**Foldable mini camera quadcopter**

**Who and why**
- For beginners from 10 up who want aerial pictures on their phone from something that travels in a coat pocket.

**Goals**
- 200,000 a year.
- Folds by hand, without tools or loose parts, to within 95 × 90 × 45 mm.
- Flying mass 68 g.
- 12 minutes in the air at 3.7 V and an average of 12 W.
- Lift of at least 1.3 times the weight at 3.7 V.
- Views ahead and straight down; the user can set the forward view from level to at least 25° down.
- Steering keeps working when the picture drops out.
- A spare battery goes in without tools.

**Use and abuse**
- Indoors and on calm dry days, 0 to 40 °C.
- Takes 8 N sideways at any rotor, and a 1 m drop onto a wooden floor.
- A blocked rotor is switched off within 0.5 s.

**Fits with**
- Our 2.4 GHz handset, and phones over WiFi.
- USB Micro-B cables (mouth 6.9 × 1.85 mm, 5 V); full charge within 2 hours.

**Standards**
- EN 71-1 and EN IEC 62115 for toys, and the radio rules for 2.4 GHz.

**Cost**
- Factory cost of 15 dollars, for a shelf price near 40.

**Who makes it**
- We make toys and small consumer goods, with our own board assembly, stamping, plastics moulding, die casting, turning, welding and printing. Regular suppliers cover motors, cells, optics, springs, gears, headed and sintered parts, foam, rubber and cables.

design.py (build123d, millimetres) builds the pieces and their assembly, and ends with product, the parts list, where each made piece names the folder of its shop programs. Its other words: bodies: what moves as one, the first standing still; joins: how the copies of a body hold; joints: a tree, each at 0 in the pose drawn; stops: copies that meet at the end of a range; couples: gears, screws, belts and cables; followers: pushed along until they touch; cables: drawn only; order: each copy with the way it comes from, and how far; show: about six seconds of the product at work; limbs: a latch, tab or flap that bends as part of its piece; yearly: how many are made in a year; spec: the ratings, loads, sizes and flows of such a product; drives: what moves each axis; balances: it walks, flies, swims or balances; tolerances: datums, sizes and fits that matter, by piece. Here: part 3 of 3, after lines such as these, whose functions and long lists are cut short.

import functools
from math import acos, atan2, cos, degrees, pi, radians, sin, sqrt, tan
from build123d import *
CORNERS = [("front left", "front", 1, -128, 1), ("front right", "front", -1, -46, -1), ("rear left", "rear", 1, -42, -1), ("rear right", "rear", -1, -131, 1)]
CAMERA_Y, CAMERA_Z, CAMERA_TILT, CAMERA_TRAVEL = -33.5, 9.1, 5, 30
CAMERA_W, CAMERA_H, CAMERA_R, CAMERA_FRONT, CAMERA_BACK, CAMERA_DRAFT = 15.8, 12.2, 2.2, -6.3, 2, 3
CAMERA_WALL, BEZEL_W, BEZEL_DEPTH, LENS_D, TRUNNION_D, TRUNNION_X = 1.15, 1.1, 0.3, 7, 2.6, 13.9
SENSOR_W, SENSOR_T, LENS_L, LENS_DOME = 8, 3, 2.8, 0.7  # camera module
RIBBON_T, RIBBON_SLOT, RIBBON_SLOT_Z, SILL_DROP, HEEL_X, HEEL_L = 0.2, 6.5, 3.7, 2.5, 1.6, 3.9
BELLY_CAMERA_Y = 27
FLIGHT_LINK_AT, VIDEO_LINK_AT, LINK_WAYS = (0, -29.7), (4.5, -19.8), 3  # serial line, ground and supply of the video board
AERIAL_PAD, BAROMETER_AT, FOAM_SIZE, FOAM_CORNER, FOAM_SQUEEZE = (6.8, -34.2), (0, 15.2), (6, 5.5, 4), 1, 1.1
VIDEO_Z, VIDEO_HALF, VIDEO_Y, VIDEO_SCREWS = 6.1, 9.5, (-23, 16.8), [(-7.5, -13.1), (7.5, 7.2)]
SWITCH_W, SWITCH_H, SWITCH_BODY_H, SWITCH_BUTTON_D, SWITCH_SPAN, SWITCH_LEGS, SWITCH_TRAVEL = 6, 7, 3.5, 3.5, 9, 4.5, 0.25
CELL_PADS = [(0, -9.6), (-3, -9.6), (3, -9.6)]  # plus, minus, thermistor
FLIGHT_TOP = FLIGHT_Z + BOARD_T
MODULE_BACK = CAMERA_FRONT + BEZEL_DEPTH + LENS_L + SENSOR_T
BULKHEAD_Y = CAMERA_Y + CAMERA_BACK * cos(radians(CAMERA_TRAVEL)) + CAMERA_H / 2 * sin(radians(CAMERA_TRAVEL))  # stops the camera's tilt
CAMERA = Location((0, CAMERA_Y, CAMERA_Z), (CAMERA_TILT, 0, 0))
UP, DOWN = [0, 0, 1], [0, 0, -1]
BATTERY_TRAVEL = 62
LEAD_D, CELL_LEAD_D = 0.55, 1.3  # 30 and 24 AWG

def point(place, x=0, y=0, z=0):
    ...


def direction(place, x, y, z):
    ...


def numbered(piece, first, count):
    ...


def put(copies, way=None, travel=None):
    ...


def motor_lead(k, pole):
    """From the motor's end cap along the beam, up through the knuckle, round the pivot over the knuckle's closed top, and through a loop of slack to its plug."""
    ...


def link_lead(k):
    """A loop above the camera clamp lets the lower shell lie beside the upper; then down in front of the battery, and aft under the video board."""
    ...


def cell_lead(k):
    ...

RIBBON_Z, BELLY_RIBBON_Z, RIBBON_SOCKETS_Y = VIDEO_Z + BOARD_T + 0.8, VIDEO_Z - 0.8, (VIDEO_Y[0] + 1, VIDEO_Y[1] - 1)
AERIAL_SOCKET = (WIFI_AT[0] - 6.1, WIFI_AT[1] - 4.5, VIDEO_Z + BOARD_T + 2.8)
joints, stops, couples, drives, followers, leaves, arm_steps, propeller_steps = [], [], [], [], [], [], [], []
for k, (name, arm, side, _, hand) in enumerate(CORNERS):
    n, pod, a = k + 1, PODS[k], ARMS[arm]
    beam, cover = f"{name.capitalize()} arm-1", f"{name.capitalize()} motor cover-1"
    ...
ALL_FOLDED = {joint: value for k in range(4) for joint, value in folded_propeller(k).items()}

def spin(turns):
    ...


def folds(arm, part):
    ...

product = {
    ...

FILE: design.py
    # Supply rails
    #   cell, 3.0 to 4.2 V, 3.9 A hovering and 7.8 A peak: the cell's 8 A protection, its leads, battery board, socket and plug (10 A a pole), flight board
    #   3.0 V, 60 mA: regulator on the flight board, for controller, radio, inertial sensor and barometer
    #   3.3 V, 400 mA: buck-boost converter on the flight board, which works down to 1.8 V; the red and black link leads take it to the video board
    #   2.8 V, 40 mA and 1.2 V, 60 mA: regulators on the video board, for the cameras
    #   5 V, 0.6 A: USB socket on the battery board, for its 500 mA charger; the cell's thermistor lets it charge only from 0 to 45 C
    # Loads
    #   four motors, each 1.1 A hovering and 1.6 A at full throttle: a low-side MOSFET and a shunt each on the flight board, two leads through the arm's hinge
    #     the clockwise motors go front left and rear right; the red or white lead is plus, on pin 1 of its plug
    #     a motor of 0.8 ohm would take 4.6 A at rest, so the controller reads each shunt, holds it to 1.8 A by pulse width, and stops all four if one stays there for 0.3 s
    #   nose and belly cameras: a ribbon each to the video board
    #   power button: the switch on the flight board; at a long press the controller takes the gate drive off all four MOSFETs
    #   lamps: two LEDs on the flight board, behind the nose band
    # Motor and link leads, ribbons and the WiFi aerial plug in; the cell's leads and the radio's aerial are soldered to their loose boards. The last two cables are the aerials, which end free.
    "cables": [
        *(motor_lead(k, pole) for k in range(4) for pole in (0, 1)),
        *(link_lead(k) for k in range(LINK_WAYS)),
        *(cell_lead(k) for k in range(len(CELL_PADS))),
        {"d": RIBBON_T, "finish": "amber polyimide", "through": [
            *(["camera", point(CAMERA, 0, *p)] for p in [(MODULE_BACK, 3.6), (0.6, 4.2), (CAMERA_BACK + 0.3, 4.4)]),
            *(["body", [0, *p]] for p in [(BULKHEAD_Y + 0.6, CAMERA_Z + 5), (BULKHEAD_Y + 2.6, CAMERA_Z + 2), (VIDEO_Y[0] - 1, RIBBON_Z + 0.1), (RIBBON_SOCKETS_Y[0], RIBBON_Z)])]},
        {"d": RIBBON_T, "finish": "amber polyimide", "through": [  # plugged into the loose board's underside; its slack folds up as the board goes down
            *(["body", [0, BELLY_CAMERA_Y - SENSOR_W / 2 - run, z]] for run, z in ((0, 8.4), (1.6, 9.3), (3.2, 8.4), (2.2, 6.4), (2.6, 4.9), (4.6, BELLY_RIBBON_Z))), ["body", [0, RIBBON_SOCKETS_Y[1], BELLY_RIBBON_Z]]]},
        {"d": LEAD_D, "finish": "grey pvc", "through": [["body", p] for p in ([*AERIAL_PAD, FLIGHT_TOP], [*AERIAL_PAD, FLIGHT_TOP + 2], [-3, -31, FLIGHT_TOP + 6], [-3, -13, FLIGHT_TOP + 7])]},
        {"d": 0.8, "finish": "black pvc", "through": [["body", p] for p in (list(AERIAL_SOCKET), [-8.4, -8.2, 9.7], [-9.2, -11, 9.2], [-9.1, -14, 8.3], [-9.1, -21.5, 7.9], [-8.8, -23.8, 10.5], [-8.8, -23.6, 18], [-9, -26, 20.8], [-9, -35, 20.8])]},
    ],
    "order": [
        {"group": "flight board", "steps": [put("Flight board-1"), put(["Switch body-1", "Switch button-1"], UP, 5), put(["Battery plug-1", "Link socket-1", *numbered("Motor socket", 1, 4)], DOWN, 5)]},
        {"group": "video board", "steps": [put("Video board-1"), put("Link socket-2", DOWN, 5), put("Link plug-2", DOWN, 5)]},
        *arm_steps,
        {"group": "nose camera", "steps": [put("Camera housing-1"), put("Camera module-1", direction(CAMERA, 0, 1, 0), 12), put("Camera back-1", direction(CAMERA, 0, 1, 0), 5)]},
        {"group": "belly", "steps": [put("Lower shell-1"), put("Camera module-2", UP, 25), put("@video board", UP, 25), put(numbered("Video board screw", 1, 2), UP, 25),
                                     {"put": ["@nose camera"], "path": [[0, 0, TRUNNION_D / 2 + 0.1], [0, 2, 0], [0, 0, 25]]}, put("Camera clamp-1", UP, 20), put(numbered("Clamp screw", 1, 2), UP, 15)]},
        {"group": "battery", "steps": [put("Battery case-1"), put("Cell-1", UP, 12), {"group": "charger", "steps": [put("Battery board-1"), put("Battery socket-1", UP, 5)]}, put("@charger", UP, 8), put("Battery lid-1", UP, 6)]},
        # the upper shell lies on its back; the arms' leads are laid in the open lugs and slots before the board goes in, and are plugged into its free face
        put("Upper shell-1"), put("Power button-1", DOWN, 35), put("Barometer foam-1", DOWN, 30),
        *(put(f"@{corner[0]} limb", DOWN, 35) for corner in CORNERS),
        put("@flight board", DOWN, 30), put(numbered("Flight board screw", 1, 4), DOWN, 25), put(["Link plug-1", *numbered("Motor plug", 1, 4)], DOWN, 25), put("Nose band-1", DOWN, 25),
        put("@belly", DOWN, 30), put(numbered("Hinge screw", 1, 4), DOWN, 10),
        *propeller_steps,
        put("@battery", [0, 1, 0], BATTERY_TRAVEL + 2),
    ],
    "show": [
        {"move": {"power button": SWITCH_TRAVEL}, "seconds": 0.2},
        {"move": {"power button": 0}, "light": True, "seconds": 0.2},
        {"move": {**spin(5), "camera tilt": CAMERA_TRAVEL - CAMERA_TILT}, "seconds": 2.4, "steady": True},
        {"move": {**{joint: value + spin(5).get(joint, 0) for joint, value in ALL_FOLDED.items()}, "camera tilt": 0}, "seconds": 0.8},
        {"move": folds("rear", 1), "seconds": 1.2},
        {"move": folds("front", 1), "seconds": 1.2},
    ],
    "spec": {"grams": 68, "size": [None, None, 40], "volts": 3.7, "watts": 12, "run_hours": 0.2, "use": "toy"},
}
